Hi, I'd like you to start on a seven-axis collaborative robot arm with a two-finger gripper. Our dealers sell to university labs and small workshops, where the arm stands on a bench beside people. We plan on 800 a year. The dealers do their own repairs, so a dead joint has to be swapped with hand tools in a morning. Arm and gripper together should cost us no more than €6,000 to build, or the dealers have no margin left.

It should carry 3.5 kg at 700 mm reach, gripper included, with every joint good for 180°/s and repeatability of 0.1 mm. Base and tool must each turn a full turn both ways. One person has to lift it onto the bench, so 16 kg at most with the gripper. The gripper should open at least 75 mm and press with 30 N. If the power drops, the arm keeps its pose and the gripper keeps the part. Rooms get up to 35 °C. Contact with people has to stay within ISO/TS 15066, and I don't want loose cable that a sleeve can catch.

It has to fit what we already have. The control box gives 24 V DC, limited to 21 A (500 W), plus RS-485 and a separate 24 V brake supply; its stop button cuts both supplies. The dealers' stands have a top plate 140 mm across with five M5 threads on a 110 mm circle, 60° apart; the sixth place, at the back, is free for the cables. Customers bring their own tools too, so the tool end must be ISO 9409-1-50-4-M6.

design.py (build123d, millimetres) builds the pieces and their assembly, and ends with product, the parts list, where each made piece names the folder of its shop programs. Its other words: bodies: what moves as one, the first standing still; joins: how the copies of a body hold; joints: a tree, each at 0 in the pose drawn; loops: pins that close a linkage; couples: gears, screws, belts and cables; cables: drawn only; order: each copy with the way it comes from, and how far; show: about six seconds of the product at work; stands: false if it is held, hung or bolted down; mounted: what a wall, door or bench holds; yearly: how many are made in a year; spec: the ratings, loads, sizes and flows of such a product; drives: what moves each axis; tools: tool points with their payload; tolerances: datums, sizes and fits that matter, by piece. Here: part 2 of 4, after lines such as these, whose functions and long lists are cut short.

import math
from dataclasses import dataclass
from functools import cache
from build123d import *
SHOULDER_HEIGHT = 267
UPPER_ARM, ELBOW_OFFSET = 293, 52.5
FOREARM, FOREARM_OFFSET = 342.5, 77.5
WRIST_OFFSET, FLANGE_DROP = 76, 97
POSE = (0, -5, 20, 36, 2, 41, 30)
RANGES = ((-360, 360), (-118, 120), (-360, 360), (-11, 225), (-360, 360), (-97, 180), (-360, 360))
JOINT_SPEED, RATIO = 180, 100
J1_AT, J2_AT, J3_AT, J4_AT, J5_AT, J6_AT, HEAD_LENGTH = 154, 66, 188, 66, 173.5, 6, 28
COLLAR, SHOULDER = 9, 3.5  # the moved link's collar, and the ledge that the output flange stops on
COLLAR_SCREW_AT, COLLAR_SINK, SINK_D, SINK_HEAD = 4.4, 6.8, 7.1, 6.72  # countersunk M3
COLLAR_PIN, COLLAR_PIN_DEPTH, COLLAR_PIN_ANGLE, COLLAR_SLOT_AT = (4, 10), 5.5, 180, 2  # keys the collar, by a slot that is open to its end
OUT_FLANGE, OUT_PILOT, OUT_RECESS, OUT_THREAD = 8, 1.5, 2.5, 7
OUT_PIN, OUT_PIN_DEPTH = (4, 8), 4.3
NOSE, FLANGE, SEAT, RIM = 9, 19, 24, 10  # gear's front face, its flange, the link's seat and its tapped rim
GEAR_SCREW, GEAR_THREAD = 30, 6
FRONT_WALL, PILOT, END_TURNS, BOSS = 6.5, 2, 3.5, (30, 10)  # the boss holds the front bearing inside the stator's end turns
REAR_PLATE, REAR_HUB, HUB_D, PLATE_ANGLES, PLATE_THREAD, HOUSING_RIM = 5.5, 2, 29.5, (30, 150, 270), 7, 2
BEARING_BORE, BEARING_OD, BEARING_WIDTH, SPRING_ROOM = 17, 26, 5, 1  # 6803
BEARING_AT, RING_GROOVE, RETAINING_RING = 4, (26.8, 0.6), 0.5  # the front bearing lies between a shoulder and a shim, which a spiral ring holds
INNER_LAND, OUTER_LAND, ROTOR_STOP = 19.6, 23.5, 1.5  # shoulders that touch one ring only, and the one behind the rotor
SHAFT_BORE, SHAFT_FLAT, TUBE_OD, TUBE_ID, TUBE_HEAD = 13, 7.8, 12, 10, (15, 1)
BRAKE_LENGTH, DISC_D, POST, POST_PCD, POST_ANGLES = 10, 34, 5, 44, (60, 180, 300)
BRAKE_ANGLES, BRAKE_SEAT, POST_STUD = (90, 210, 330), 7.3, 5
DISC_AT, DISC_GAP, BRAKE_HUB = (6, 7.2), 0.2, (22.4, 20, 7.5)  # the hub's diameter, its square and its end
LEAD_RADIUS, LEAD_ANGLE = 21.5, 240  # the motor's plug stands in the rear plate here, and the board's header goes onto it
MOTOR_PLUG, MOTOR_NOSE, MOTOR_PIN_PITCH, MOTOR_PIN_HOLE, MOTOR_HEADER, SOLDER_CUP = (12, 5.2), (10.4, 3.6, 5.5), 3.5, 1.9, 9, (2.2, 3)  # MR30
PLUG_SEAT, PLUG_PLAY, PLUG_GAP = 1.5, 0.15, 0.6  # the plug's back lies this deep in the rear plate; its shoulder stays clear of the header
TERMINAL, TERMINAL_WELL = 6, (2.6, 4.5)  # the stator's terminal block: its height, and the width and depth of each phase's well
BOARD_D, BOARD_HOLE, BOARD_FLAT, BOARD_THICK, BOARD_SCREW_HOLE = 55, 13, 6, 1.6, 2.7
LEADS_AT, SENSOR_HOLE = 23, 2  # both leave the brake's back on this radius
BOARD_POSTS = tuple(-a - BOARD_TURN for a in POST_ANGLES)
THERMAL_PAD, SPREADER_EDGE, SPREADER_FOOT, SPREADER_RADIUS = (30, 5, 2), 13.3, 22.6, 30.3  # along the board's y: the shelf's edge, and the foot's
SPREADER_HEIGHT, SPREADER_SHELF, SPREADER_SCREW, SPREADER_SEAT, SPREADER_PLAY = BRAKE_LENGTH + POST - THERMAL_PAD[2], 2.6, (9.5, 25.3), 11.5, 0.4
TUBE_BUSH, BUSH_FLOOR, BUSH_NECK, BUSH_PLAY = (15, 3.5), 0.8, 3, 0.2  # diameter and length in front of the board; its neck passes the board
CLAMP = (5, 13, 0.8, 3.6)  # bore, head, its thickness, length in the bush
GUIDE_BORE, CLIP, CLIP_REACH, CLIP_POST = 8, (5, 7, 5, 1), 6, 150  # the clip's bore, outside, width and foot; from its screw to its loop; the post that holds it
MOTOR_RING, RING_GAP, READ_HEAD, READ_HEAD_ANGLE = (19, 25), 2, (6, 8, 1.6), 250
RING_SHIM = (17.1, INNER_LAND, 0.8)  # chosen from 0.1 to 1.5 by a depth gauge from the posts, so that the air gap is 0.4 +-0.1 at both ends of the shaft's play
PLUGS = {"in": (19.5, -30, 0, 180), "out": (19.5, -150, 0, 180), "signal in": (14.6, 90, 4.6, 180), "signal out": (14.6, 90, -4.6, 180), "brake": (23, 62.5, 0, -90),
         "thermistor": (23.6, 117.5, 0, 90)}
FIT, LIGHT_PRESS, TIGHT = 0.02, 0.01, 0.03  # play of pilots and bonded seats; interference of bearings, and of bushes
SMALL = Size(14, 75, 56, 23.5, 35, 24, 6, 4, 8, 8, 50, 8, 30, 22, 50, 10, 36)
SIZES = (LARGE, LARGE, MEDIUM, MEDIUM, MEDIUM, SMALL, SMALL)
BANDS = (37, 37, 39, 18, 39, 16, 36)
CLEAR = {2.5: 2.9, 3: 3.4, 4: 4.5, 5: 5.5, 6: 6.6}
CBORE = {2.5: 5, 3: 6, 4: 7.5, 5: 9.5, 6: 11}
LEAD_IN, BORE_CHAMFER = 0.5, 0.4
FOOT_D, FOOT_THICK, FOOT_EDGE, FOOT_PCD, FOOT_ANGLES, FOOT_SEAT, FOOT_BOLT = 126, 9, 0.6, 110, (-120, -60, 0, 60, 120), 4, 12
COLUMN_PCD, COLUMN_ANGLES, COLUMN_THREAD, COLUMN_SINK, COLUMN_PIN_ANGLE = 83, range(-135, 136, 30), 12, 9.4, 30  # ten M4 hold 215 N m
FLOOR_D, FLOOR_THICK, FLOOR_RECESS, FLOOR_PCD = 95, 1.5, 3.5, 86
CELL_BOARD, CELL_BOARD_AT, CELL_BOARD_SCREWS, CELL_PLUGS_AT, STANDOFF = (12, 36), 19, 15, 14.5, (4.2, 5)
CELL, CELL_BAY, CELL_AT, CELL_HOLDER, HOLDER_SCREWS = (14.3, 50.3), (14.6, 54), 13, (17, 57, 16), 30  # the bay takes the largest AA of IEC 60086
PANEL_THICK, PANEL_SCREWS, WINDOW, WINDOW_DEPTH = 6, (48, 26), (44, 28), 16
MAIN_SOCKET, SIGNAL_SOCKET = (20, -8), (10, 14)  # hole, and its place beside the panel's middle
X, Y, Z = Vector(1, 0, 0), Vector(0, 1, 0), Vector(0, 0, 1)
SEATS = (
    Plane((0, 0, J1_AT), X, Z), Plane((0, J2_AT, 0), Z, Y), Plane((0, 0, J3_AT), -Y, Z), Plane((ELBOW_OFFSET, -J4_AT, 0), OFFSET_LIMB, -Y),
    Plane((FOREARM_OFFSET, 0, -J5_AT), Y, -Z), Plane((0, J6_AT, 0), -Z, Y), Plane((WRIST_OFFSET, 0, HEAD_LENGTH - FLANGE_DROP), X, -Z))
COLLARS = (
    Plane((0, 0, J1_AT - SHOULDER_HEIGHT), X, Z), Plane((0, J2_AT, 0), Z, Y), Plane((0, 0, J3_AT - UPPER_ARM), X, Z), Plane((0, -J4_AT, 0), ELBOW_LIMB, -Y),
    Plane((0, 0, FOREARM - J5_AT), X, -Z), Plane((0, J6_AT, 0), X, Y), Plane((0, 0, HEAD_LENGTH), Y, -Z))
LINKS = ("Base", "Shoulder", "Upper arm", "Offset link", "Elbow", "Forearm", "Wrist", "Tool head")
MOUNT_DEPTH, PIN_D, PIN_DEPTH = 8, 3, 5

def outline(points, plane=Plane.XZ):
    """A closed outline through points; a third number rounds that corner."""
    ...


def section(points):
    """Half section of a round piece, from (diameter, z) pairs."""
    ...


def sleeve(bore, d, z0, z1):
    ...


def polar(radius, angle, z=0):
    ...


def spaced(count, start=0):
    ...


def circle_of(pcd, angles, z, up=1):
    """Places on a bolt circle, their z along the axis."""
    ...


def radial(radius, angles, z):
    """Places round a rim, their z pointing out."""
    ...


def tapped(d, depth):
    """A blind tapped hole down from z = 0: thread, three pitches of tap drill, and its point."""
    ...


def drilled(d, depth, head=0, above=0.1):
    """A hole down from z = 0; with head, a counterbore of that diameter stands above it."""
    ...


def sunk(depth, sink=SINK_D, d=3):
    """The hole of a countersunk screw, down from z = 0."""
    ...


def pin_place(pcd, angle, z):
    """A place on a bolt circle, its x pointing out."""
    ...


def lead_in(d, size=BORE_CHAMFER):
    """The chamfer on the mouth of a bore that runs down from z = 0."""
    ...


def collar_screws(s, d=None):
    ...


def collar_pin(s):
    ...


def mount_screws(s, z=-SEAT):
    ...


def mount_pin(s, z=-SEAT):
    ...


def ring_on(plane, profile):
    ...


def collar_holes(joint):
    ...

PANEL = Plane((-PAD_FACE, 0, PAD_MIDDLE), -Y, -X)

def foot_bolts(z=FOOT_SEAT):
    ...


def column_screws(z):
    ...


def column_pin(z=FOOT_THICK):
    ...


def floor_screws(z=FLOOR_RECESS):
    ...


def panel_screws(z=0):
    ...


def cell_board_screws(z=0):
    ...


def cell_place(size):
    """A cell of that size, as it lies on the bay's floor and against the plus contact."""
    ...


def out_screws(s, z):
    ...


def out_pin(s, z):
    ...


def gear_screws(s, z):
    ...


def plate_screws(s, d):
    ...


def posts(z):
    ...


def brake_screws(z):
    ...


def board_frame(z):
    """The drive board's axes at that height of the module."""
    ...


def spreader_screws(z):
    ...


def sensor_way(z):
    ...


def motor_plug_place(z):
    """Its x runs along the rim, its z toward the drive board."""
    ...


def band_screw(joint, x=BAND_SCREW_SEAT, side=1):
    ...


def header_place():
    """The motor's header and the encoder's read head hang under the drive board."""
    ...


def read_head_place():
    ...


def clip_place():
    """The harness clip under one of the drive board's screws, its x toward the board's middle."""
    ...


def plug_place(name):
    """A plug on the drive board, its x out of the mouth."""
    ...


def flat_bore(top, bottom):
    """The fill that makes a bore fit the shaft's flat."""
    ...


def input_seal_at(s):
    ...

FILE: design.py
def make_stator(s):
    """Twelve wound teeth on a laminated yoke. The three ends of the winding rise straight through the wells of a terminal block,
    which are open to the side for the soldering iron; the plug stands on the block, and the joints are then potted."""
    bore, top, seat, (well, well_depth) = s.rotor + 1, -s.stator_at, motor_plug_place(PLUG_SEAT - s.brake_at), TERMINAL_WELL
    with BuildPart() as stator:
        revolve(sleeve(s.stator - 5, s.stator, top - s.stack, top), Axis.Z)
        with BuildSketch(Plane.XY.offset(top)):
            Circle(s.stator / 2 - 2)
            Circle(bore / 2, mode=Mode.SUBTRACT)
            with PolarLocations(s.stator / 4, 12, 15):
                Rectangle(s.stator / 2, 1.2, mode=Mode.SUBTRACT)
        extrude(amount=-s.stack)
        for at in radial(bore / 2 + 1, spaced(12), top - s.stack / 2):
            with BuildSketch(Plane(at)):
                RectangleRounded(s.stack + 2 * END_TURNS, round(bore / 4.4), 3)
            extrude(amount=(s.stator - bore) / 2 - 3.5)
        with BuildSketch(seat):
            SlotOverall(*MOTOR_PLUG)
        extrude(amount=-TERMINAL)
        with BuildSketch(seat), GridLocations(MOTOR_PIN_PITCH, 0, 3, 1):
            SlotCenterPoint((0, well / 2), (0, 0), well)
        extrude(amount=-well_depth, mode=Mode.SUBTRACT)
    return stator.part


def make_rotor(s):
    """Fourteen magnets on a steel ring."""
    with BuildPart() as rotor:
        with BuildSketch(Plane.XY.offset(-s.stator_at)):
            Circle(s.rotor / 2)
            Circle(s.rotor_bore / 2, mode=Mode.SUBTRACT)
            with PolarLocations(s.rotor / 2, 14):
                Rectangle(4, 1, mode=Mode.SUBTRACT)
        extrude(amount=-s.stack)
    return rotor.part


def make_brake(s):
    """Coil, springs, armature and back plate, drawn released; z = 0 on the rear plate."""
    armature, back = DISC_GAP - DISC_AT[0], -DISC_AT[1] - DISC_GAP
    with BuildPart() as brake:
        revolve(section([(23, 0), (s.brake, 0), (s.brake, -BRAKE_LENGTH), (27.5, -BRAKE_LENGTH), (27.5, back), (DISC_D + 1, back), (DISC_D + 1, armature), (23, armature)]), Axis.Z)
        add([*(at * drilled(BOARD_SCREW_HOLE, BRAKE_SEAT, CBORE[2.5] - 0.2, 3) for at in brake_screws(-BRAKE_SEAT)),
             *(at * drilled(2.5, POST_STUD + 1) for at in posts(-BRAKE_LENGTH)), sensor_way(-BRAKE_LENGTH) * drilled(SENSOR_HOLE, BRAKE_LENGTH + 0.1)], mode=Mode.SUBTRACT)
        with BuildSketch(Plane(polar(LEAD_RADIUS - MOTOR_PLUG[1] / 2 - 0.4, LEAD_ANGLE), polar(1, LEAD_ANGLE), Z)):
            RectangleRounded(20, MOTOR_PLUG[0] + 0.8, 2.5, align=(Align.MIN, Align.CENTER))
        extrude(amount=-BRAKE_LENGTH, mode=Mode.SUBTRACT)
        if s.cooled:  # a flat lets the heat spreader's foot pass
            split(bisect_by=Plane(polar(SPREADER_FOOT - SPREADER_PLAY, LEAD_ANGLE), z_dir=polar(-1, LEAD_ANGLE)))
    return brake.part


def brake_square(play=0):
    d, square, _ = BRAKE_HUB
    with BuildSketch() as sketch:
        Circle(d / 2 + play)
        Rectangle(square + 2 * play, square + 2 * play, mode=Mode.INTERSECT)
    return sketch.sketch


def make_brake_hub():
    """Its sleeve stands on the rear bearing's inner ring, which sets its height."""
    bore, bearing, end = BEARING_BORE + 0.04, REAR_PLATE + REAR_HUB - BEARING_WIDTH, -BRAKE_HUB[2]
    with BuildPart() as hub:
        extrude(Pos(0, 0, -0.5) * brake_square(), amount=end + 0.5)
        revolve(sleeve(0, INNER_LAND, -0.5, bearing), Axis.Z)
        Hole(bore / 2)
        add(flat_bore(-0.5, end))
    return hub.part


def make_brake_disc():
    """Floats on the hub's square, so that the armature presses it onto the back plate."""
    with BuildPart() as disc:
        with BuildSketch(Plane.XY.offset(-DISC_AT[0])):
            Circle(DISC_D / 2)
            add(brake_square(FIT), mode=Mode.SUBTRACT)
        extrude(amount=DISC_AT[0] - DISC_AT[1])
    return disc.part


def make_motor_encoder_ring():
    """z = 0 on its face, which looks at the board; its hub stands on the shim. It is smaller than the brake's bore, which it thus can't meet."""
    bore, (inside, d), hub = BEARING_BORE + 0.04, MOTOR_RING, BRAKE_LENGTH + POST - RING_GAP - BRAKE_HUB[2] - RING_SHIM[2]
    with BuildPart() as magnet:
        revolve(section([(inside, 0), (d, 0), (d, 2), (BRAKE_HUB[0], 2), (BRAKE_HUB[0], hub), (bore, hub), (bore, 0.5), (inside, 0.5)]), Axis.Z)
    return magnet.part


def make_read_head():
    with BuildPart() as head:
        Box(*READ_HEAD, align=(Align.CENTER, Align.CENTER, Align.MIN))
    return head.part


def make_motor_plug():
    with BuildPart() as plug:
        with BuildSketch(Plane.XY.offset(-PLUG_SEAT)):
            SlotOverall(*MOTOR_PLUG)
        extrude(amount=PLUG_SEAT + BRAKE_LENGTH + POST - MOTOR_HEADER - PLUG_GAP)
        with BuildSketch(plug.faces().sort_by(Axis.Z)[-1]):
            SlotOverall(*MOTOR_NOSE[:2])
        extrude(amount=MOTOR_NOSE[2])
        with Locations((0, 0, -PLUG_SEAT)), GridLocations(MOTOR_PIN_PITCH, 0, 3, 1):
            Cylinder(SOLDER_CUP[0] / 2, SOLDER_CUP[1], align=(Align.CENTER, Align.CENTER, Align.MAX))
    return plug.part


def make_motor_header():
    with BuildPart() as header:
        with BuildSketch():
            SlotOverall(*MOTOR_PLUG)
        extrude(amount=MOTOR_HEADER)
        with BuildSketch(Plane.XY.offset(MOTOR_HEADER)):
            SlotOverall(*(size + PLUG_PLAY for size in MOTOR_NOSE[:2]))
        extrude(amount=-MOTOR_NOSE[2], mode=Mode.SUBTRACT)
    return header.part


def make_harness_clamp():
    """A slit rubber plug: pushed into its bore, it grips the harness. z = 0 under its head."""
    bore, head, thick, length = CLAMP
    with BuildPart() as clamp:
        revolve(section([(bore + 1.2, thick), (head, thick), (head, 0), (TUBE_ID + 0.3, 0), (TUBE_ID + 0.3, 0.6 - length), (TUBE_ID - 0.6, -length), (bore + 1.2, -length),
                         (bore, 0.6 - length), (bore, thick - 0.6)]), Axis.Z)
    return clamp.part


def make_harness_guide():
    """A smooth, rounded mouth for the cable tube, in which the harness turns freely. z = 0 under its head."""
    _, head, thick, length = CLAMP
    with BuildPart() as guide:
        d = TUBE_ID - 0.1
        revolve(section([(GUIDE_BORE, thick, 1.5), (head, thick), (head, 0), (d, 0), (d, 0.3 - length), (d - 0.6, -length), (GUIDE_BORE, -length, 0.5)]), Axis.Z)
    return guide.part


def make_harness_clip():
    """A P-clip; z = 0 under its foot, its screw on the axis."""
    bore, d, width, foot = CLIP
    with BuildPart() as clip:
        with BuildSketch(Plane.YZ):
            with Locations((-CLIP_REACH, d / 2)):
                Circle(d / 2)
            with Locations((1 - CLIP_REACH, 0)):
                Rectangle(CLIP_REACH - 1 + width / 2, foot, align=(Align.MIN, Align.MIN))
            with Locations((-CLIP_REACH, d / 2)):
                Circle(bore / 2, mode=Mode.SUBTRACT)
        extrude(amount=width / 2, both=True)
        Hole(BOARD_SCREW_HOLE / 2)
    return clip.part


def make_thermal_pad():
    """Lies between the bridge and the heat spreader; drawn squeezed."""
    with BuildPart() as pad:
        Box(*THERMAL_PAD, align=(Align.CENTER, Align.MIN, Align.MAX))
    return pad.part


def make_retaining_ring():
    with BuildPart() as ring:
        revolve(sleeve(OUTER_LAND + 0.3, RING_GROOVE[0], 0, RETAINING_RING), Axis.Z, 340)
    return ring.part


def make_wave_spring():
    with BuildPart() as spring:
        revolve(sleeve(23.2, BEARING_OD - 0.3, 0, SPRING_ROOM), Axis.Z)
    return spring.part


def make_post():
    """Hexagon standoff between the brake and the drive board."""
    with BuildPart() as post:
        with BuildSketch():
            RegularPolygon(4.5 / 2, 6, major_radius=False)
        extrude(amount=POST)
        revolve(sleeve(0, 2.5, -POST_STUD, 0), Axis.Z)
        revolve(sleeve(0, 2.5, 0.6, POST), Axis.Z, mode=Mode.SUBTRACT)
    return post.part


def make_plug(width, depth, height):
    """A wire-to-board plug, the mouth toward +x."""
    with BuildPart() as plug:
        Box(depth, width, height, align=(Align.CENTER, Align.CENTER, Align.MIN))
        with Locations((depth / 2, 0, 0.3)):
            Box(2, width - 2.5 * (width > 5) - 0.8, height - 0.5, align=(Align.MIN, Align.CENTER, Align.MIN))
    return plug.part


# ---------------------------------------------------------------- standard parts
CAP_HEADS = {2.5: (4.5, 2), 3: (5.5, 2.5), 4: (7, 3), 5: (8.5, 4), 6: (10, 5)}  # head, key
SUNK_HEAD = SINK_HEAD / 3  # a countersunk head in diameters


@cache
def make_screw(standard, d, length):
    head, key = CAP_HEADS[d]
    profile, top, key = {
        "ISO4762": ([(d, 0), (head, 0), (head, 0.9 * d), (0.9 * head, d)], d, key),
        "ISO7380": ([(d, 0), (1.9 * d, 0), (1.9 * d, 0.1 * d), (1.5 * d, 0.38 * d), (0.9 * d, 0.55 * d)], 0.55 * d, key - 0.5),
        "ISO10642": ([(d, (1 - SUNK_HEAD) * d / 2), (SUNK_HEAD * d, 0)], 0, math.floor(4 * d / 3) / 2),
        "ISO4026": ([(d, 0)], 0, d / 2)}[standard]
    tip = 0.76 * d
    with BuildPart() as screw:
        revolve(section([(0, -length), (tip, -length), (d, (d - tip) / 2 - length), *profile, (0, top)]), Axis.Z)
        with BuildSketch(Plane.XY.offset(top)):
            RegularPolygon(key / 2, 6, major_radius=False)
        extrude(amount=-0.42 * d, mode=Mode.SUBTRACT)
    return screw.part


@cache
def make_dowel(d, length):
    """Class h8; retaining compound holds it in its reamed hole."""
    with BuildPart() as dowel:
        Cylinder((d - FIT) / 2, length, align=(Align.CENTER, Align.CENTER, Align.MIN))
        chamfer(dowel.edges().filter_by(GeomType.CIRCLE), 0.3)
    return dowel.part


@cache
def make_ring(bore, d, width):
    """A bearing ring, bush or spacer."""
    with BuildPart() as ring:
        revolve(sleeve(bore, d, 0, width), Axis.Z)
    return ring.part


def raceway(d, width):
    return [(d, width / 2 + 0.6), (d - 0.8, width / 2 + 0.2), (d - 0.8, width / 2 - 0.2), (d, width / 2 - 0.6)]


def make_inner_race(bore, land, width):
    with BuildPart() as race:
        revolve(section([(bore, 0), (bore, width), (land, width), *raceway(land, width), (land, 0)]), Axis.Z)
    return race.part


def make_outer_race(land, d, width):
    """A ball bearing's outer ring with its balls and its two rubber seals (2RS)."""
    with BuildPart() as race:
        rim, shield = (land + d) / 2 + 0.2, land + 0.04
        revolve(section([(rim, 0), (d, 0), (d, width), (rim, width), (rim, width - 0.3), (shield, width - 0.3), *raceway(shield, width), (shield, 0.3), (rim, 0.3)]), Axis.Z)
    return race.part


def make_o_ring():
    with BuildPart() as o_ring:
        Torus(TUBE_OD / 2 + 0.75, 0.75)
    return o_ring.part


def make_panel_socket(d, rear):
    """Round socket with its collar on z = 0 and a coupling thread in front; the nut is a piece of its own."""
    with BuildPart() as socket:
        revolve(section([(0, -rear), (d - 0.1, -rear), (d - 0.1, 0), (d + 4, 0), (d + 4, 2), (d, 2), (d, 9), (d - 3, 9), (d - 3, 3), (0, 3)]), Axis.Z)
    return socket.part


def make_socket_nut(d):
    with BuildPart() as nut:
        with BuildSketch():
            RegularPolygon(d / 2 + 1.6, 6, major_radius=False, rotation=30)
            Circle(d / 2 - 0.05, mode=Mode.SUBTRACT)
        extrude(amount=3)
    return nut.part


def make_round_plug(d, length, screws=0):
    """Cable plug: knurled coupling ring, shell, cable clamp and sleeve; z = 0 as on its socket."""
    clamp, end = 0.8 * length, 0.95 * length
    with BuildPart() as plug:
        revolve(section([(0, 3.2), (d - 3.1, 3.2), (d - 3.1, 9.1), (d, 9.1), (d, 3), (d + 4, 3), (d + 4, 15), (d + 1, 16), (d - 1, 16), (d - 1, 0.65 * length), (0.7 * d, clamp),
                         (0.9 * d, clamp), (0.9 * d, end), (0.6 * d, end), (0.6 * d, length), (0, length)]), Axis.Z)
        with Locations(*radial(d / 2 + 2, spaced(24), 9)):
            Box(9, 0.7, 0.7, mode=Mode.SUBTRACT)
        if screws:  # one locks the shell, two draw the clamp shut
            with Locations(*radial(d / 2 - 1.5, [90], 0.45 * length), *(Plane((way * 0.33 * d, 0.28 * d, (clamp + end) / 2), Z, Y).location for way in (1, -1))):
                Cylinder(screws / 2, 2, align=(Align.CENTER, Align.CENTER, Align.MIN))
    return plug.part


# ---------------------------------------------------------------- tool head
# ISO 9409-1-50-4-M6; z = 0 on the flange's face, the arm lies above.
ISO_PCD, ISO_ANGLES, ISO_RECESS, ISO_REGISTER, ISO_PIN, ISO_STEP = 50, (45, 135, 225, 315), (31.5, 6), 63, (6, 6), 6  # the register ends where the tool socket's flange begins
HEAD_FLOOR, HEAD_ROOM = 9.5, 61
SOCKET_FLAT, SOCKET_AT, SOCKET_HOLE, SOCKET_FLANGE, SOCKET_SCREWS = 35.8, 15.5, 11, 19, 13
TOOL_BOARD_D, TOOL_BOARD_PCD, TOOL_BOARD_ANGLES, SPACER = 46, 38, (30, 150, 270), 4
TOOL_PLUGS = {"Bus plug": (0, -10.6, 90), "Signal header": (-13.5, 1, 0), "Tool plug": (0, 12, 90)}  # x, y, which way the mouth looks
SMALL_PLUG = (10, 4.4, 2.9)
BOOT_KNEE, BOOT_ANGLE, BOOT_TAIL, BOOT_RIBS = 24, 30, 20, (12, 14.5, 17)
SOCKET = Plane((0, SOCKET_FLAT, SOCKET_AT), -X, Y)


def tool_head_profile():
    """Outside from the flange up, then the inside back down."""
    s, top, bore = SMALL, HEAD_LENGTH + COLLAR, SMALL.nose + FIT
    outside = [(ISO_REGISTER - FIT - 0.6, 0), (ISO_REGISTER - FIT, 0.3), (ISO_REGISTER - FIT, ISO_STEP), (s.skin - 1, ISO_STEP), (s.skin, ISO_STEP + 0.5),
               (s.skin, HEAD_LENGTH - 0.3), (s.skin - 0.6, HEAD_LENGTH), (s.collar, HEAD_LENGTH), (s.collar, top)]
    inside = [(bore + 2 * LEAD_IN, top), (bore, top - LEAD_IN), (bore, HEAD_LENGTH), (s.nose - 6, HEAD_LENGTH), (s.nose - 6, HEAD_LENGTH - SHOULDER),
              (HEAD_ROOM, HEAD_LENGTH - SHOULDER), (HEAD_ROOM, HEAD_FLOOR), (0, HEAD_FLOOR)]
    return outside, inside


def iso_recess():
    return [(ISO_RECESS[0] + 2 * LEAD_IN, 0), (ISO_RECESS[0], LEAD_IN), ISO_RECESS]


def socket_screws(z=0):
    return [SOCKET.location * Pos(x * SOCKET_SCREWS / 2, y * SOCKET_SCREWS / 2, z) for x in (-1, 1) for y in (-1, 1)]


def make_tool_head():
    with BuildPart() as head:
        outside, inside = tool_head_profile()
        revolve(section([(0, ISO_RECESS[1]), *iso_recess()[::-1], *outside, *inside]), Axis.Z)
        with Locations(SOCKET):
            Box(30, 2 * HEAD_LENGTH, 3, align=(Align.CENTER, Align.CENTER, Align.MIN), mode=Mode.SUBTRACT)
        add([*(at * drilled(6, HEAD_FLOOR + 0.1) for at in circle_of(ISO_PCD, ISO_ANGLES, 0, -1)), circle_of(ISO_PCD, [0], 0, -1)[0] * drilled(*ISO_PIN),
             *(at * tapped(2.5, 6.2) for at in circle_of(TOOL_BOARD_PCD, TOOL_BOARD_ANGLES, HEAD_FLOOR)), SOCKET * drilled(SOCKET_HOLE, 7),
             *(at * tapped(2.5, 4.8) for at in socket_screws()), *collar_holes(6)], mode=Mode.SUBTRACT)
    return head.part


def tool_clip_place():
    """The harness clip under one of the tool board's screws, its x along the rim."""
    return pin_place(TOOL_BOARD_PCD, TOOL_BOARD_ANGLES[0], BOARD_THICK) * Rot(0, 0, 90)


def make_tool_board():
    with BuildPart() as board:
        Cylinder(TOOL_BOARD_D / 2, BOARD_THICK, align=(Align.CENTER, Align.CENTER, Align.MIN))
        with Locations(*circle_of(TOOL_BOARD_PCD, TOOL_BOARD_ANGLES, BOARD_THICK)):
            Hole(BOARD_SCREW_HOLE / 2)
    return board.part


def make_tool_socket():
    """Twelve-pin M12 socket on a square flange."""
    with BuildPart() as socket:
        with BuildSketch():
            RectangleRounded(SOCKET_FLANGE, SOCKET_FLANGE, 2.5)
            with GridLocations(SOCKET_SCREWS, SOCKET_SCREWS, 2, 2):
                Circle(BOARD_SCREW_HOLE / 2, mode=Mode.SUBTRACT)
        extrude(amount=2)
        revolve(section([(0, -6), (SOCKET_HOLE - 0.2, -6), (SOCKET_HOLE - 0.2, 1), (12, 1), (12, 11), (9, 11), (9, 5), (0, 5)]), Axis.Z)
    return socket.part


def make_tool_plug():
    """M12 coupling nut; z = 0 as on its socket."""
    with BuildPart() as plug:
        revolve(section([(0, 5.2), (8.9, 5.2), (8.9, 11.1), (12, 11.1), (12, 5), (14.5, 5), (14.5, 15), (13, 16), (0, 16)]), Axis.Z)
        with Locations(*radial(7.25, spaced(18), 10)):
            Box(7, 0.6, 0.6, mode=Mode.SUBTRACT)
    return plug.part


def boot_tail():
    """The cable leaves the plug at an angle, away from the gripper."""
    return Pos(0, 0, BOOT_KNEE) * Rot(-BOOT_ANGLE, 0, 0)


def make_plug_boot():
    with BuildPart() as boot:
        revolve(sleeve(0, 13, 16, BOOT_KNEE), Axis.Z)
        with Locations(boot_tail()):
            Sphere(13 / 2 - 0.05, rotation=(0, 90, 0))
        add(ring_on(Plane(boot_tail()), section([(0, 0), (12, 0), (11, 7), (8, BOOT_TAIL), (0, BOOT_TAIL)])))
        add([ring_on(Plane(boot_tail()), sleeve(7.4, 13, z, z + 0.8)) for z in BOOT_RIBS], mode=Mode.SUBTRACT)
    return boot.part


# ---------------------------------------------------------------- gripper
# z runs from the tool flange to the fingertips, y across the fingers.
LINK_LENGTH, OUTER_PIVOT, INNER_PIVOT = 55, (35, 59), (20, 74)
STROKE, PAD_INSET = 86, 27.5  # the pad's face lies this far inside the finger's outer pivot
OPEN, SHUT = (math.degrees(math.asin((gap / 2 + PAD_INSET - OUTER_PIVOT[0]) / LINK_LENGTH)) for gap in (STROKE, 0))
GRIP_POSE = 40
GRIP_FLANGE, PLATFORM, TONGUE = (75, 6), (59, 10), (19, 27.5, 20)  # diameter and height; the tongues' inner side, outer side and height
GRIP_SPIGOT, MOTOR_BORE, FLANGE_SEAT = 5, 24, 3.5  # the four M6 of the tool flange bear on this height
FRAME_GAP, PLATE_THICK, PLATE_SCREW = 20.2, 4, (23.5, 15)
PLATE_OUTLINE = ((13.5, 10), (29, 10), (35.5, 20, 4), (41.5, 41, 6), (41, 86.5, 4))
GRIP_MOTOR, MOTOR_SCREWS, MOTOR_BOSS, MOTOR_SHAFT = (22, 38), 17, 9, (4, 16)
MOTOR_BLOCK, BEARING_BLOCK = (12.6, 33, 40, 6.5), (8, 71, 86, 3.5)  # half width, from, to, half spacing of the screws
BLOCK_SCREWS_AT, BLOCK_PINS_AT, BLOCK_PIN_DEPTH, BOSS_POCKET = (36.8, 78.5), (36.8, 83), 4, 2.5
MODULE, WORM_PITCH_D, WHEEL_TEETH, WHEEL_WIDTH, BACKLASH = 1, 14, 56, 8, 0.2
WORM_BEARING, THRUST_WASHER = (5, 7.6, 13, 4), (4.3, 9, 0.8)  # 695 for the thrust of gripping; the washer backs the worm the other way
WORM_HUB, WORM_THREAD, SET_SCREW_AT = (11, MOTOR_BLOCK[2] + THRUST_WASHER[2] + 0.1), (50, 68), 45
WORM_END, BEARING_RELIEF = BEARING_BLOCK[1] + WORM_BEARING[3], 11
SECTOR, DRIVE_PIN = (216, 292), (14, 4.9)
LINK_WIDTH, FORK, KNUCKLE_ELBOW, KNUCKLE_BAR, INNER_BAR = 18, 8.2, (37, 13), 12, 9
KNUCKLE_FORKS, INNER_FORKS, EYE = (21, 45), (14, 37), 5.5  # where the forks' slots end
PIVOT_D, PIVOT_BUSH, FINGER_PIN, FINGER_BUSH = 6, (8, 12, 1), 5, 7  # the flanged bush follows ISO 3547
BLADE, FINGERTIP, TIP_SCREWS, RUBBER = (-21, -15, 22.3, 54), (32, 22, 60, 5), (36, 47), 1.5
COVER_OUTLINE, COVER_HEIGHT, COVER_INSET, COVER_EDGE, COVER_WALL = ((40, 6.2, 5), (53, 58, 60), (49, 99, 11)), (29, 20), 6, 5, 2.2
COVER_SCREWS, COVER_BOSS, COVER_SLOT = ((31.5, 24), (37, 42), (36, 82)), 8.2, (10.2, 10, 51, 3)
GROMMET_AT, GROMMET_HOLE, COVER_SEAM = 30, 14, 0.5  # the covers seat on their bosses, and their rims stay a seam apart
GRIP_BOARD, GRIP_BOARD_AT, GRIP_BOARD_SCREWS = (50, 34), 37, (42, 22)
GRIP_BOARD_ARM = ((20, 16), (OUTER_PIVOT[0], OUTER_PIVOT[1] - GRIP_BOARD_AT), 11)  # holds the angle chip over a knuckle's shaft
KNUCKLE_SHAFT, ENCODER_MAGNET = 26, (5, 2)
GRIP_PLUGS = {"tool": (-20, 0, 180), "motor": (0, -11.5, -90)}
PLATE_FACE = FRAME_GAP / 2 + PLATE_THICK
LEAD = math.pi * MODULE
HELIX = math.degrees(math.atan(MODULE / WORM_PITCH_D))


def both(points):
    """An outline's right half and its mirror image."""
    return [*points, *((-p[0], *p[1:]) for p in reversed(points))]


def pairs(points):
    return [(side * y, z) for y, z in points for side in (1, -1)]


def flange_screws(z=FLANGE_SEAT):
    return circle_of(ISO_PCD, ISO_ANGLES, z)


def flange_pin(z):
    return circle_of(ISO_PCD, [180], z)[0]


def gripper_flange_profile():
    """The arm's side from the axis outward, then the gripper's side back."""
    (d, height), rim, spigot, skirt, c = GRIP_FLANGE, 0.2 - ISO_STEP, ISO_RECESS[0] - 2 * FIT, ISO_REGISTER + 0.4, LEAD_IN
    outside = [(MOTOR_BORE, -GRIP_SPIGOT), (spigot - 2 * c, -GRIP_SPIGOT), (spigot, c - GRIP_SPIGOT), (spigot, 0), (skirt, 0), (skirt, rim), (d, rim), (d, height)]
    return outside, [(PLATFORM[0], height), PLATFORM, (MOTOR_BORE, PLATFORM[1])]


def flange_notches():
    """The screws' counterbores run out through the platform's rim."""
    with BuildSketch(Plane.XY.offset(GRIP_FLANGE[1])) as sketch, PolarLocations(ISO_PCD / 2, len(ISO_ANGLES), ISO_ANGLES[0]):
        SlotCenterPoint((2, 0), (0, 0), CBORE[6])
    return sketch.sketch


def make_gripper_flange():
    """Bolted to the ISO 9409-1-50-4-M6 flange; the gripper's frame plates stand on its platform and are screwed to its tongues."""
    with BuildPart() as flange:
        outside, inside = gripper_flange_profile()
        revolve(section(outside + inside), Axis.Z)
        extrude(tongues(), amount=TONGUE[2] - PLATFORM[1])
        chamfer(flange.edges().group_by(Axis.Z)[-1], LEAD_IN)
        extrude(flange_notches(), amount=PLATFORM[1] - GRIP_FLANGE[1], mode=Mode.SUBTRACT)
        add([*(at * drilled(CLEAR[6], FLANGE_SEAT + 0.1, CBORE[6], GRIP_FLANGE[1]) for at in flange_screws()), flange_pin(PLATFORM[1]) * drilled(ISO_PIN[0], PLATFORM[1] + 0.1),
             *(Plane((FRAME_GAP / 2, y, z), Y, X) * drilled(4, FRAME_GAP + 0.1) for y, z in pairs([PLATE_SCREW]))], mode=Mode.SUBTRACT)
    return flange.part


def tongues():
    with BuildSketch(Plane.XY.offset(PLATFORM[1])) as sketch:
        with GridLocations(0, TONGUE[0] + TONGUE[1], 1, 2):
            RectangleRounded(FRAME_GAP - 2 * FIT, TONGUE[1] - TONGUE[0], 1)
    return sketch.sketch


def plate_outline():
    window = (PLATE_OUTLINE[0][0], MOTOR_BLOCK[1] + 0.3, 3.2)
    return outline(both([window, *PLATE_OUTLINE]), Plane.XY)


def block_screws():
    return pairs([(MOTOR_BLOCK[3], BLOCK_SCREWS_AT[0]), (BEARING_BLOCK[3], BLOCK_SCREWS_AT[1])])


def block_pins():
    return [(0, z) for z in BLOCK_PINS_AT]


def grip_board_screws():
    return pairs([(GRIP_BOARD_SCREWS[0] / 2, GRIP_BOARD_AT + way * GRIP_BOARD_SCREWS[1] / 2) for way in (-1, 1)])


def make_frame_plate():
    with BuildPart() as plate:
        extrude(plate_outline(), amount=PLATE_THICK, dir=Z)
        bushes = pairs([OUTER_PIVOT, INNER_PIVOT])
        for d, places in ((PIVOT_BUSH[0], bushes), (PIN_D, block_pins()), (CLEAR[4], pairs([PLATE_SCREW])), (CLEAR[3], block_screws()), (2.5, pairs(COVER_SCREWS) + grip_board_screws())):
            with Locations(*places):
                Hole(d / 2)
        add([Pos(at) * Rot(180, 0, 0) * lead_in(PIVOT_BUSH[0]) for at in bushes], mode=Mode.SUBTRACT)
    return plate.part


def block_ends(across, z):
    """Places on both ends of a block, their z pointing out."""
    return [Plane((side * FRAME_GAP / 2, y, z), Y, X * side).location for side in (1, -1) for y in across]


def cross_block(half, start, end, screws, screws_at, pin_at):
    """A block between the frame plates, with a dowel and two tapped holes in each end."""
    with BuildPart() as block:
        with BuildSketch(Plane.XY.offset(start)):
            Rectangle(FRAME_GAP, 2 * half)
        extrude(amount=end - start)
        add([*(at * tapped(3, 5) for at in block_ends((screws, -screws), screws_at)), *(at * drilled(PIN_D, BLOCK_PIN_DEPTH + 0.3) for at in block_ends([0], pin_at))], mode=Mode.SUBTRACT)
    return block.part


def make_motor_block():
    with BuildPart() as block:
        add(cross_block(*MOTOR_BLOCK, BLOCK_SCREWS_AT[0], BLOCK_PINS_AT[0]))
        Hole(CLEAR[4] / 2, 50)
        revolve(sleeve(0, MOTOR_BOSS, MOTOR_BLOCK[1], MOTOR_BLOCK[1] + BOSS_POCKET), Axis.Z, mode=Mode.SUBTRACT)
        add(Pos(0, 0, MOTOR_BLOCK[1]) * Rot(180, 0, 0) * lead_in(MOTOR_BOSS), mode=Mode.SUBTRACT)
        with Locations(*((0, y, MOTOR_BLOCK[2]) for y in (MOTOR_SCREWS / 2, -MOTOR_SCREWS / 2))):
            CounterBoreHole(CLEAR[2.5] / 2, CBORE[2.5] / 2, 2.5)
    return block.part


def make_bearing_block():
    with BuildPart() as block:
        add(cross_block(*BEARING_BLOCK, BLOCK_SCREWS_AT[1], BLOCK_PINS_AT[1]))
        revolve(sleeve(0, WORM_BEARING[2] + FIT / 2, BEARING_BLOCK[1], WORM_END), Axis.Z, mode=Mode.SUBTRACT)
        revolve(sleeve(0, BEARING_RELIEF, WORM_END, WORM_END + 1), Axis.Z, mode=Mode.SUBTRACT)
        add(Pos(0, 0, BEARING_BLOCK[1]) * Rot(180, 0, 0) * lead_in(WORM_BEARING[2]), mode=Mode.SUBTRACT)
    return block.part


def worm_profile():
    d, (start, end), journal, land = WORM_PITCH_D + 2 * MODULE, WORM_THREAD, WORM_BEARING[0] + LIGHT_PRESS / 2, WORM_BEARING[1] - 0.6
    return [WORM_HUB, (WORM_HUB[0], start), (d, start), (d, end), (land, end), (land, BEARING_BLOCK[1]), (journal, BEARING_BLOCK[1]), (journal, WORM_END - 0.3), (journal - 0.6, WORM_END)]


def make_worm():
    """One start, right hand, greased with PTFE gear grease; a groove lies on +y at the height of the pivots."""
    root, flank = WORM_PITCH_D / 2 - 1.25 * MODULE, math.tan(math.radians(20))
    half = lambda r: LEAD / 4 + (r - WORM_PITCH_D / 2) * flank
    groove = outline([(r, way * half(r)) for r, way in ((root, -1), (root + 2.5, -1), (root + 2.5, 1), (root, 1))], Plane.YZ)
    turn = Solid.sweep(groove.face(), Helix(LEAD, LEAD, root, mode=Mode.PRIVATE).rotate(Axis.Z, 90), is_frenet=True)
    with BuildPart() as worm:
        bore_end = MOTOR_BLOCK[1] + MOTOR_SHAFT[1] + 1
        revolve(section([(0, bore_end), (MOTOR_SHAFT[0] + FIT, bore_end), (MOTOR_SHAFT[0] + FIT, WORM_HUB[1]), *worm_profile(), (0, WORM_END)]), Axis.Z)
        for k in range(-4, 4):
            add(Pos(0, 0, OUTER_PIVOT[1] + k * LEAD) * turn, mode=Mode.SUBTRACT)
        add(Plane((WORM_HUB[0] / 2, 0, SET_SCREW_AT), Y, X) * drilled(3, WORM_HUB[0] / 2), mode=Mode.SUBTRACT)
    return worm.part


def wheel_phase(side):
    """Angle of a tooth on the wheel; the worm's two sides are half a pitch apart."""
    return 270 - GRIP_POSE + (0 if side > 0 else 180 / WHEEL_TEETH)


def wheel_outline():
    tip = WHEEL_TEETH * MODULE / 2 + MODULE
    with BuildSketch() as sector:
        with BuildLine():
            arc = CenterArc((0, 0), tip, SECTOR[0], SECTOR[1] - SECTOR[0])
            Polyline(arc @ 1, tuple(polar(tip - 5, SECTOR[1])), (DRIVE_PIN[0] + 6, DRIVE_PIN[1] + 5), (-7, 6.5), tuple(polar(tip - 5, SECTOR[0])), arc @ 0)
        make_face()
        fillet([*sector.vertices().filter_by(lambda v: v.Y > 0), sector.vertices().sort_by_distance(polar(tip - 5, SECTOR[1]))[0]], 5.5)
    return sector.sketch


def make_worm_wheel(side):
    """Involute teeth at the worm's lead angle, which is low enough to lock: the grip holds without power."""
    pitch, pressure = WHEEL_TEETH * MODULE / 2, math.radians(20)
    involute = lambda r: math.tan(a := math.acos(pitch * math.cos(pressure) / r)) - a
    half = lambda r: math.degrees((LEAD / 4 + BACKLASH / 2) / pitch + involute(r) - involute(pitch))
    radii, skew = (pitch - 1.25 * MODULE, pitch, pitch + 1.2 * MODULE), math.tan(math.radians(HELIX))
    with BuildSketch() as gap:
        with BuildLine():
            flanks = [ThreePointArc(*(polar(r, way * half(r)) for r in radii)) for way in (1, -1)]
            Line(flanks[0] @ 0, flanks[1] @ 0)
            Line(flanks[0] @ 1, flanks[1] @ 1)
        make_face()
    cutter = Solid.extrude(Pos(0, -5 * skew, -5) * gap.face(), (0, 10 * skew, 10))
    with BuildPart() as wheel:
        extrude(wheel_outline(), amount=WHEEL_WIDTH / 2, both=True)
        add([Rot(0, 0, wheel_phase(side) + (k + 0.5) * 360 / WHEEL_TEETH) * cutter for k in range(-4, 10)], mode=Mode.SUBTRACT)
        Hole(PIVOT_D / 2)
        with Locations(DRIVE_PIN):
            Hole(4 / 2)
    return wheel.part


def knuckle_outline():
    with BuildSketch() as knuckle:
        for end in ((0, 0), (LINK_LENGTH, 0)):
            SlotCenterPoint((Vector(end) + Vector(KNUCKLE_ELBOW)) / 2, end, KNUCKLE_BAR)
        fillet(knuckle.vertices().sort_by_distance((KNUCKLE_ELBOW[0] - 1, KNUCKLE_ELBOW[1] - 7))[0], 6)
    return knuckle.sketch


def inner_link_outline():
    with BuildSketch() as link:
        with Locations((LINK_LENGTH / 2, 0)):
            Rectangle(LINK_LENGTH, INNER_BAR)
        with Locations((0, 0), (LINK_LENGTH, 0)):
            Circle(EYE)
        fillet(link.vertices().filter_by(lambda v: abs(abs(v.Y) - INNER_BAR / 2) < 0.01), 6)
    return link.sketch


def forked_link(shape, forks):
    """A link with a slot in each end, for the worm wheel and for the finger."""
    with BuildPart() as link:
        extrude(shape, amount=LINK_WIDTH / 2, both=True)
        with Locations((forks[0] - 20, 0), (forks[1] + 20, 0)):
            Box(40, 60, FORK, mode=Mode.SUBTRACT)
        Hole(PIVOT_D / 2)
        with Locations((LINK_LENGTH, 0)):
            Hole(FINGER_PIN / 2)
    return link.part


def make_knuckle():
    with BuildPart() as knuckle:
        add(forked_link(knuckle_outline(), KNUCKLE_FORKS))
        with Locations(DRIVE_PIN):
            Hole(4 / 2)
    return knuckle.part


def make_inner_link():
    return forked_link(inner_link_outline(), INNER_FORKS)


FINGER_EYES = ((0, 0), (INNER_PIVOT[0] - OUTER_PIVOT[0], INNER_PIVOT[1] - OUTER_PIVOT[1]))


def finger_outline():
    """x points outward, y to the fingertip."""
    inner, outer, root, tip = BLADE
    return outline([(7, -3.5, 4), (-8, root + 2, 6), (outer, root + 9, 6), (outer, tip), (inner, tip), (inner, 11, 5), (-1.5, -7.5, 4)], Plane.XY)


def tip_screws(x):
    return [Plane((x, y, 0), Y, X).location for y in TIP_SCREWS]

def make_finger():
    with BuildPart() as finger:
        extrude(finger_outline(), amount=LINK_WIDTH / 2, both=True)
        with Locations(*((0, BLADE[2] - 20, way * (WHEEL_WIDTH / 2 + 5)) for way in (1, -1))):
            Box(60, 40, 10, mode=Mode.SUBTRACT)
        fillet(finger.edges().filter_by(Axis.X).group_by(Axis.Y)[-1], LINK_WIDTH / 2 - 1)
        with Locations(*FINGER_EYES):
            Hole(FINGER_BUSH / 2)
        add([Pos(*eye, WHEEL_WIDTH / 2) * lead_in(FINGER_BUSH) for eye in FINGER_EYES], mode=Mode.SUBTRACT)
        with Locations(*tip_screws(BLADE[1])):
            add(sunk(7), mode=Mode.SUBTRACT)
    return finger.part


def fingertip_outline(inset=0):
    width, start, end, _ = FINGERTIP
    with BuildSketch() as tip:
        with Locations((0, (start + end) / 2)):
            RectangleRounded(width - 2 * inset, end - start - 2 * inset, 4 - inset)
    return tip.sketch


def make_fingertip():
    with BuildPart() as tip:
        extrude(fingertip_outline(), amount=FINGERTIP[3])
        with Locations(*((0, y) for y in TIP_SCREWS)):
            Hole(3 / 2)
    return tip.part


def make_finger_pad():
    with BuildPart() as pad:
        extrude(fingertip_outline(0.5), amount=RUBBER)
    return pad.part


def make_finger_pin():
    """Tapped through; a button screw in each end keeps it in its fork."""
    with BuildPart() as pin:
        Cylinder(FINGER_PIN / 2 - FIT, LINK_WIDTH + 0.1)
        chamfer(pin.edges().filter_by(GeomType.CIRCLE), 0.2)
        Hole(3 / 2)
    return pin.part


def make_pivot_bush():
    d, flange, thick = PIVOT_BUSH
    with BuildPart() as bush:
        revolve(section([(PIVOT_D + 0.04, 0.4 - thick), (PIVOT_D + 0.84, -thick), (flange, -thick), (flange, 0), (d + TIGHT, 0), (d + TIGHT, PLATE_THICK), (PIVOT_D + 0.04, PLATE_THICK)]), Axis.Z)
    return bush.part


def make_gripper_motor():  # made to this outline
    """z = 0 on its mounting face."""
    with BuildPart() as motor:
        revolve(section([(0, -GRIP_MOTOR[1]), (GRIP_MOTOR[0], -GRIP_MOTOR[1], 1), (GRIP_MOTOR[0], 0), (MOTOR_BOSS - 0.05, 0), (MOTOR_BOSS - 0.05, 2),
                         (MOTOR_SHAFT[0] + 0.05, 2), (MOTOR_SHAFT[0] + 0.05, -6), (0, -6)]), Axis.Z)
        with GridLocations(0, MOTOR_SCREWS, 1, 2):
            add(drilled(2.5, 5), mode=Mode.SUBTRACT)
    return motor.part


def make_gripper_motor_shaft():
    with BuildPart() as shaft:
        revolve(sleeve(0, MOTOR_SHAFT[0], -5.9, MOTOR_SHAFT[1]), Axis.Z)
        with Locations((MOTOR_SHAFT[0] / 2 - 0.5, 0, 6)):
            Box(1, 4, 10, align=(Align.MIN, Align.CENTER, Align.MIN), mode=Mode.SUBTRACT)
    return shaft.part


def gripper_board_outline():
    root, chip, width = GRIP_BOARD_ARM
    with BuildSketch() as board:
        RectangleRounded(*GRIP_BOARD, 3)
        SlotCenterPoint((Vector(root) + Vector(chip)) / 2, chip, width)
        corners = [board.vertices().sort_by_distance(near)[0] for near in ((root[0] - width / 2, GRIP_BOARD[1] / 2), (GRIP_BOARD[0] / 2, root[1] - 4))]
        fillet(corners, 1.5)
    return board.sketch


def make_gripper_board():
    with BuildPart() as board:
        extrude(gripper_board_outline(), amount=BOARD_THICK)
        with Locations((0, 0, BOARD_THICK)), GridLocations(*GRIP_BOARD_SCREWS, 2, 2):
            Hole(BOARD_SCREW_HOLE / 2)
    return board.part


# A cover lies with its rim on z = 0; x runs across the fingers and y toward them.
def cover_height(y):
    start, end = COVER_OUTLINE[0][1], COVER_OUTLINE[-1][1]
    return COVER_HEIGHT[0] + (COVER_HEIGHT[1] - COVER_HEIGHT[0]) * (y - start) / (end - start)


def cover_body(wall=0):
    """The cover's outside or, with wall, its room."""
    (x0, y0, r0), (x1, y1, r1), (x2, y2, r2) = COVER_OUTLINE
    slope = (cover_height(y2) - cover_height(y0)) / (y2 - y0)
    stretch = math.hypot(1, slope)
    rim = [(x0 - wall * 0.8, y0 + wall, r0 - wall), (x1 - wall, y1, r1), (x2 - wall, y2 - wall, r2 - wall)]
    face = [(x - COVER_INSET, (y + shift) * stretch, r) for (x, y, r), shift in zip(rim, (1.7, 0, -2))]
    face[0] = (*face[0][:2], r0 + 1.5 - wall)
    with BuildPart() as body:
        loft([outline(both(rim), Plane.XY), outline(both(face), Plane((0, 0, cover_height(0) - wall * stretch), X, (0, -slope, 1)))], ruled=True)
        fillet(body.faces().sort_by(Axis.Z)[-1].edges(), COVER_EDGE - wall)
    return body.part


def grommet_place(hand=1):
    (x0, y0, _), (x1, y1, _) = COVER_OUTLINE[:2]
    out = Vector(hand * (y1 - y0), x0 - x1, 0).normalized()
    return Plane(Vector(hand * (x0 + (x1 - x0) * (GROMMET_AT - y0) / (y1 - y0)), GROMMET_AT, 0), Z, out)


def cover_notches(hand):
    """Openings in the rim: for the flange, the fingers and the cable."""
    half, web, start, corner = COVER_SLOT
    with BuildPart() as notches:
        for side in (1, -1):
            with BuildSketch(Plane.XY.offset(-1)):
                with Locations((side * (web + 25), start + 27)):
                    Rectangle(50, 54)
            extrude(amount=half + 1, taper=3)
        fillet(notches.edges().group_by(Axis.Z)[-1], corner)
        with Locations(Plane((0, COVER_OUTLINE[0][1] + 1.5, -0.4), X, Y)):
            Cylinder(PLATFORM[0] / 2 + 1.3, 6)
        with Locations(grommet_place(hand) * Pos(-0.3, 0, -1.5)):
            Cylinder(GROMMET_HOLE / 2, 7)
    return notches.part


def cover_bosses():
    """Each screw's boss, and the well and hole that the other mould half forms in it."""
    foot = PLATE_FACE - COVER_SEAM / 2
    bosses, wells, seat = [], [], foot + COVER_WALL
    for x, y in pairs(COVER_SCREWS):
        top = cover_height(y)
        bosses.append(Pos(x, y) * ring_on(Plane.XY, section([(0, foot), (COVER_BOSS, foot), (COVER_BOSS + 0.04 * (top - foot), top - 1.4), (0, top - 1.4)])))
        wells.append(Pos(x, y) * ring_on(Plane.XY, section([(0, foot), (CLEAR[2.5], foot), (CLEAR[2.5] + 0.1, seat), (CBORE[2.5], seat),
                                                           (CBORE[2.5] + 0.035 * (top + 2 - seat), top + 2), (0, top + 2)])))
    return bosses, wells


def make_gripper_cover(hand):
    bosses, wells = cover_bosses()
    with BuildPart() as cover:
        add(cover_body())
        add(cover_body(COVER_WALL), mode=Mode.SUBTRACT)
        add(bosses)
        add([*wells, cover_notches(hand)], mode=Mode.SUBTRACT)
    return cover.part


def make_grommet():
    with BuildPart() as grommet:
        d = GROMMET_HOLE + COVER_SEAM - 0.6
        revolve(section([(5, -1), (d - 1.5, -1), (d - 1.5, 0.8), (d + 4, 0.8), (d + 4, -0.4), (d, -0.4), (d, -3.2), (d + 3, -3.2), (d + 3, -4.8), (5, -4.8)]), Axis.Z)
    return grommet.part


# ---------------------------------------------------------------- where each copy stands, and how it gets there
BODIES = ("base", "shoulder", "upper arm", "offset link", "elbow", "forearm", "wrist", "tool head")
OFFSETS = ((0, 0, SHOULDER_HEIGHT), (0, 0, 0), (0, 0, UPPER_ARM), (ELBOW_OFFSET, 0, 0), (FOREARM_OFFSET, 0, -FOREARM), (0, 0, 0), (WRIST_OFFSET, 0, -FLANGE_DROP))
BENCH = Pos(0, 0, FOOT_BOLT - FOOT_SEAT)  # its top, which the foot lies on; the foot's bolts reach into it as far as z = 0
FRAMES = [BENCH]
for shift, seat, angle in zip(OFFSETS, SEATS, POSE):
    FRAMES.append(FRAMES[-1] * Pos(*shift) * Rot(*(seat.z_dir * angle)))
GRIPPER = FRAMES[7] * Plane((0, 0, 0), -X, -Z).location
BAND_TURNS = (10, 90, 70, 0, 90, POSE[5], 180)  # from the seat's x to the way that the band's halves part

PLACES, MEMBERS, JOINS, JOINTS, COUPLES, LOOPS, DRIVES, CABLES, ORDER = {}, {}, [], [], [], [], [], [], []


def xyz(v):
    return [round(c, 4) for c in Vector(v)]


def spot(place, point=(0, 0, 0)):
    return (place * Pos(point)).position


def way(place, direction=Z):
    return spot(place, direction) - place.position


def put(piece, place, body):
    """Enters a copy of the piece, and gives its name."""
    PLACES.setdefault(piece, []).append(place)
    MEMBERS.setdefault(body, []).append(name := f"{piece}-{len(PLACES[piece])}")
    return name


def step(names, direction=None, travel=0):
    names = [names] if isinstance(names, str) else list(names)
    return {"put": names, **({"from": xyz(direction), "travel": travel} if travel else {})}


def group(name, steps):
    ORDER.append({"group": name, "steps": steps})
    return "@" + name


def fasten(piece, places, body, travel=15):
    """Screws or pins, each along its own z; parallel ones share a step."""
    steps = {}
    for place in places:
        steps.setdefault(tuple(round(c, 3) + 0.0 for c in way(place)), step([], way(place), travel))["put"].append(put(piece, place, body))
    return list(steps.values())


def hinge(name, on, moves, place, limits=None, axis=Z):
    JOINTS.append({"name": name, "type": "hinge", "on": on, "moves": moves, "at": xyz(place.position), "axis": xyz(way(place, axis)), **({"range": limits} if limits else {})})


def board_place(joint):
    return FRAMES[joint] * SEATS[joint].location * board_frame(-SIZES[joint].board_at)


def clamp_place(joint):
    """The harness is gripped here, behind the cable tube, and not again before the clip on the next board."""
    return board_place(joint) * Pos(0, 0, BUSH_NECK)


def guide_place(joint):
    return FRAMES[joint + 1] * COLLARS[joint].location * Pos(0, 0, TUBE_HEAD[1] - OUT_RECESS)


def plugged(board, place, plugs, body):
    """A board with its plugs, which are given as (piece, place on the board)."""
    names = [put(piece, place * at, body) for piece, at in plugs]
    JOINS.extend([name, board, "solder"] for name in names)
    sides = {}
    for name, (_, at) in zip(names, plugs):
        sides.setdefault(round(way(at).Z), step([], way(place * at), 5))["put"].append(name)
    return group(board, [step(board), *sides.values()])


def build_module(joint):
    """One joint module, built aside from the motor outward. It is changed as a whole; only its board comes off by itself."""
    s, name, fixed, moved, rotor = SIZES[joint], f"J{joint + 1}", BODIES[joint], BODIES[joint + 1], f"J{joint + 1} rotor"
    at, out = FRAMES[joint] * SEATS[joint].location, FRAMES[joint + 1] * COLLARS[joint].location
    front, rear, depth = way(at), -way(at), lambda z: at * Pos(0, 0, -z)
    sized = lambda piece, place, body: put(f"{piece} {s.gear}", place, body)

    # Both bearings are pressed on by their inner rings; their outer rings slide into the seats.
    shaft, magnets = sized("Motor shaft", at, rotor), sized("Rotor", at, rotor)
    bearings = [(put("Shaft bearing inner ring", depth(z + BEARING_WIDTH), rotor), put("Shaft bearing outer ring", depth(z + BEARING_WIDTH), fixed)) for z in (s.front_bearing_at, s.rear_bearing_at)]
    spindle = group(f"{name} spindle", [step(shaft), step(magnets, front, 40), step(bearings[1], rear, 22)])

    # The plug is soldered to the stator on the bench; the rear plate passes over it, and its slot clocks the stator while the bond cures.
    stator, plug = sized("Stator", at, fixed), put("Motor plug", at * motor_plug_place(-s.brake_at).location, fixed)
    winding = group(f"{name} stator", [step(stator), step(plug, rear, 6)])

    housing, plate = sized("Motor housing", at, fixed), sized("Rear plate", at, fixed)
    hub, brake = sized("Brake hub", depth(s.brake_at), rotor), (sized("Brake", depth(s.brake_at), fixed), sized("Brake disc", depth(s.brake_at), rotor))
    shim, ring = put("Encoder shim", depth(s.brake_at + BRAKE_HUB[2] + RING_SHIM[2]), rotor), put("Motor encoder ring", depth(s.board_at - RING_GAP), rotor)
    cam, cup, race = sized("Wave generator", at, rotor), sized("Flexspline", out, moved), sized("Output bearing inner ring", out, moved)
    spline, outer = sized("Circular spline", at, fixed), sized("Output bearing outer ring", at, fixed)
    seals = sized("Lip seal", at, fixed), sized("Input seal", depth(input_seal_at(s)), rotor)
    flange, tube = sized("Output flange", out, moved), sized("Cable tube", out, moved)
    pin = put("Output pin", out * out_pin(s, OUT_PILOT - OUT_FLANGE - OUT_PIN_DEPTH), moved)
    bush, clamp, guide = put("Tube bush", board_place(joint), fixed), put("Harness clamp", clamp_place(joint), fixed), put("Harness guide", guide_place(joint), moved)
    cooling = []
    if s.cooled:
        spreader = put("Heat spreader", board_place(joint) * Pos(0, 0, -THERMAL_PAD[2]) * Rot(0, 180, 0), fixed)
        pad = put("Thermal pad", board_place(joint) * Pos(0, SPREADER_EDGE), fixed)
        cooling = [step(spreader, rear, 14), *fasten("Spreader screw", [at * p for p in spreader_screws(-s.brake_at - SPREADER_SEAT)], fixed, 20), step(pad, rear, 6)]
        JOINS.append([pad, spreader, "glue"])
    plugs = [*zip(("Bus plug", "Bus plug", "Signal header", "Signal header", "Two-way plug", "Three-way plug"), map(plug_place, PLUGS)),
             ("Motor header", header_place()), ("Encoder read head", read_head_place())]
    board = plugged(put("Drive board", board_place(joint), fixed), board_place(joint), plugs, fixed)
    screws = [board_place(joint) * pin_place(POST_PCD, angle, BOARD_THICK) for angle in BOARD_POSTS if joint == 0 or angle % 360 != CLIP_POST]
    clip = board_place(joint) * clip_place()  # no joint lies before J1's board, which thus has no clip
    held = [step(put("Harness clip", clip, fixed), rear, 8), *fasten("Clip screw", [clip * Pos(0, 0, CLIP[3])], fixed, 8)] if joint else []
    module = group(f"{name} module", [
        step(housing), step(spindle, rear, 60), step(bearings[0], front, 18), step(put("Bearing shim", depth(s.front_bearing_at), fixed), front, 15),
        step(put("Retaining ring", depth(s.groove_at + RETAINING_RING), fixed), front, 15), step(winding, rear, 50),
        step(put("Wave spring", depth(s.rear_bearing_at + BEARING_WIDTH + SPRING_ROOM), fixed), rear, 15), step(plate, rear, 22),
        *fasten("Plate screw", [at * p * Pos(0, 0, (SINK_HEAD - SINK_D) / 2) for p in plate_screws(s, s.body - 0.2)], fixed),
        step(hub, rear, 15), step(brake, rear, 14), *fasten("Brake screw", [at * p for p in brake_screws(-s.brake_at - BRAKE_SEAT)], fixed),
        *fasten("Board post", [at * p for p in posts(-s.brake_at - BRAKE_LENGTH)], fixed, 8), step(shim, rear, 10), step(ring, rear, 10),
        step([outer, race, spline, cup, cam, *seals], front, 15),
        *fasten(f"Gear screw {GEAR_SCREW}", [at * p for p in gear_screws(s, -s.gear_screw_at)], fixed, 45),
        step(put("Tube O-ring", out * Pos(0, 0, OUT_PILOT - OUT_FLANGE - 0.6), moved), front, 4), step(pin, front, 6), step(flange, front, 8),
        *fasten(f"Output screw {s.gear}", [out * p for p in out_screws(s, -OUT_RECESS)], moved), step(tube, front, 100), step(bush, rear, 6), *cooling,
        step(board, rear, 10), *fasten("Board screw", screws, fixed, 8), *held, step(clamp, rear, 6), step(guide, front, 6)])

    JOINS.extend([[magnets, shaft, "glue"], [stator, housing, "glue"], [cam, shaft, "glue"], [hub, shaft, "glue"], [ring, shaft, "glue"], [tube, flange, "glue"],
                  [pin, race, "glue"], [plug, stator, "solder"], [clamp, bush, "press"], [guide, tube, "glue"], *([inner, shaft, "press"] for inner, _ in bearings)])
    hinge(name, fixed, moved, at, [limit - POSE[joint] for limit in RANGES[joint]])
    hinge(rotor, fixed, rotor, at)
    COUPLES.append({"follows": rotor, "drive": name, "ratio": -RATIO, "between": [cam, cup], "unit": True})
    DRIVES.append({"joint": name, "by": [stator, magnets], "rated": s.rated, "peak": s.peak, "speed": JOINT_SPEED, "brake": True})
    return module, outer, flange


def build_joint(joint, link):
    """The module goes into its link, the next link onto its output, and the band over both."""
    s, fixed, moved = SIZES[joint], BODIES[joint], BODIES[joint + 1]
    at, out = FRAMES[joint] * SEATS[joint].location, FRAMES[joint + 1] * COLLARS[joint].location
    module, gear, flange = build_module(joint)
    pin = put("Clocking pin", at * mount_pin(s, -SEAT - PIN_DEPTH + 0.5), fixed)
    key_at = out * collar_pin(s) * Pos(0, 0, -COLLAR_PIN_DEPTH)
    key = put("Collar pin", key_at, moved)
    sides = [at * Rot(0, 0, BAND_TURNS[joint] + turn) for turn in (0, 180)]
    halves = [put(f"Band half {s.skin} x {BANDS[joint]}", side, fixed) for side in sides]
    closing = [step(half, way(side, X), s.skin if joint == 3 else s.skin / 2 + 2) for half, side in zip(halves, sides)]
    if joint == 6:  # the first half is laid on beside the wrist's limb and slid round under it
        closing[0] = {**step(halves[0], way(sides[0], Y), s.skin / 2 + 2), "turn": {"at": xyz(at.position), "axis": xyz(way(at)), "angle": 90}}
    JOINS.extend([[pin, f"{LINKS[joint]}-1", "glue"], [key, flange, "glue"], *([half, gear, "clamp"] for half in halves)])
    ORDER.extend([
        step(pin, way(at), 12), step(module, way(at), 105), *fasten("Mount screw", [at * p for p in mount_screws(s, -FLANGE)], fixed, 35), step(key, way(key_at), 8), step(link, way(at), 12),
        *fasten("Collar screw", [out * p * Pos(0, 0, (SINK_HEAD - COLLAR_SINK) / 2) for p in collar_screws(s)], moved, 14),
        *closing, *fasten("Band screw", [side * band_screw(joint) for side in sides], fixed, 30)])


def build_base():
    face, outward, under = PANEL_PLACE * Pos(0, 0, PANEL_THICK), PANEL.z_dir, FLOOR_RECESS - FLOOR_THICK
    screws = lambda piece, places, travel=15: fasten(piece, [BENCH * p for p in places], "base", travel)
    steps = [step(put("Connector panel", PANEL_PLACE, "base"))]
    for name, (_, beside) in (("Power", MAIN_SOCKET), ("Signal", SIGNAL_SOCKET)):
        steps += [step(put(f"{name} socket", face * Pos(beside, 0), "base"), outward, 14), step(put(f"{name} socket nut", PANEL_PLACE * Pos(beside, 0, -3), "base"), -outward, 8)]
    plate, standoffs = put("Floor plate", BENCH * Pos(0, 0, under), "base"), [put("Clinch standoff", BENCH * p, "base") for p in cell_board_screws(under)]
    board = plugged(put("Cell board", CELL_BOARD_PLACE, "base"), CELL_BOARD_PLACE, [(piece, on_board(*place)) for piece, place in CELL_PLUGS.items()], "base")
    floor = group("floor", [step(plate), step(standoffs, -Z, 8), step(put("Cell holder", HOLDER, "base"), Z, 5), *screws("Floor screw", circle_of(HOLDER_SCREWS, (90, 270), under, -1)),
                            step(board, Z, 20), *screws("Board screw", cell_board_screws(under + STANDOFF[1] + BOARD_THICK)), step(put("Encoder cell", HOLDER * cell_place(CELL), "base"), Z, 15)])
    pin = put("Clocking pin", BENCH * column_pin(FOOT_THICK + PIN_DEPTH - 0.5), "base")
    JOINS.extend([["Encoder cell-1", "Cell holder-1", "snap"], [pin, "Base-1", "glue"], *([standoff, plate, "press"] for standoff in standoffs)])
    ORDER.extend([step(put("Base", BENCH, "base")), step(pin, -Z, 8), step(put("Foot", BENCH, "base"), -Z, 8),
                  *screws("Column screw", [p * Pos(0, 0, (4 * SUNK_HEAD - COLUMN_SINK) / 2) for p in column_screws(FLOOR_RECESS)], 20)])
    ORDER.extend([step(group("panel", steps), outward, 10), *screws("Panel screw", panel_screws(PANEL_THICK - 3)),
                  step(floor, -Z, 30), *screws("Floor screw", floor_screws(under)), *screws("Foot bolt", foot_bolts()),
                  step([put(f"{name} plug", face * Pos(beside, 0), "base") for name, (_, beside) in (("Power", MAIN_SOCKET), ("Signal", SIGNAL_SOCKET))], outward, 10)])


def on_board(x, y, turn):
    return Pos(x, y, BOARD_THICK) * Rot(0, 0, turn)


PANEL_PLACE, HOLDER = BENCH * PANEL.location, BENCH * Pos(0, 0, FLOOR_RECESS)
CELL_BOARD_PLACE = BENCH * Pos(CELL_BOARD_AT, 0, FLOOR_RECESS - FLOOR_THICK + STANDOFF[1])
CELL_PLUGS = {"Two-way plug": (0, CELL_PLUGS_AT, 90), "Three-way plug": (0, -CELL_PLUGS_AT, -90)}  # from the holder, and to the arm
TOOL_BOARD = FRAMES[7] * Pos(0, 0, HEAD_FLOOR + SPACER)
TOOL_CLIP = TOOL_BOARD * tool_clip_place()
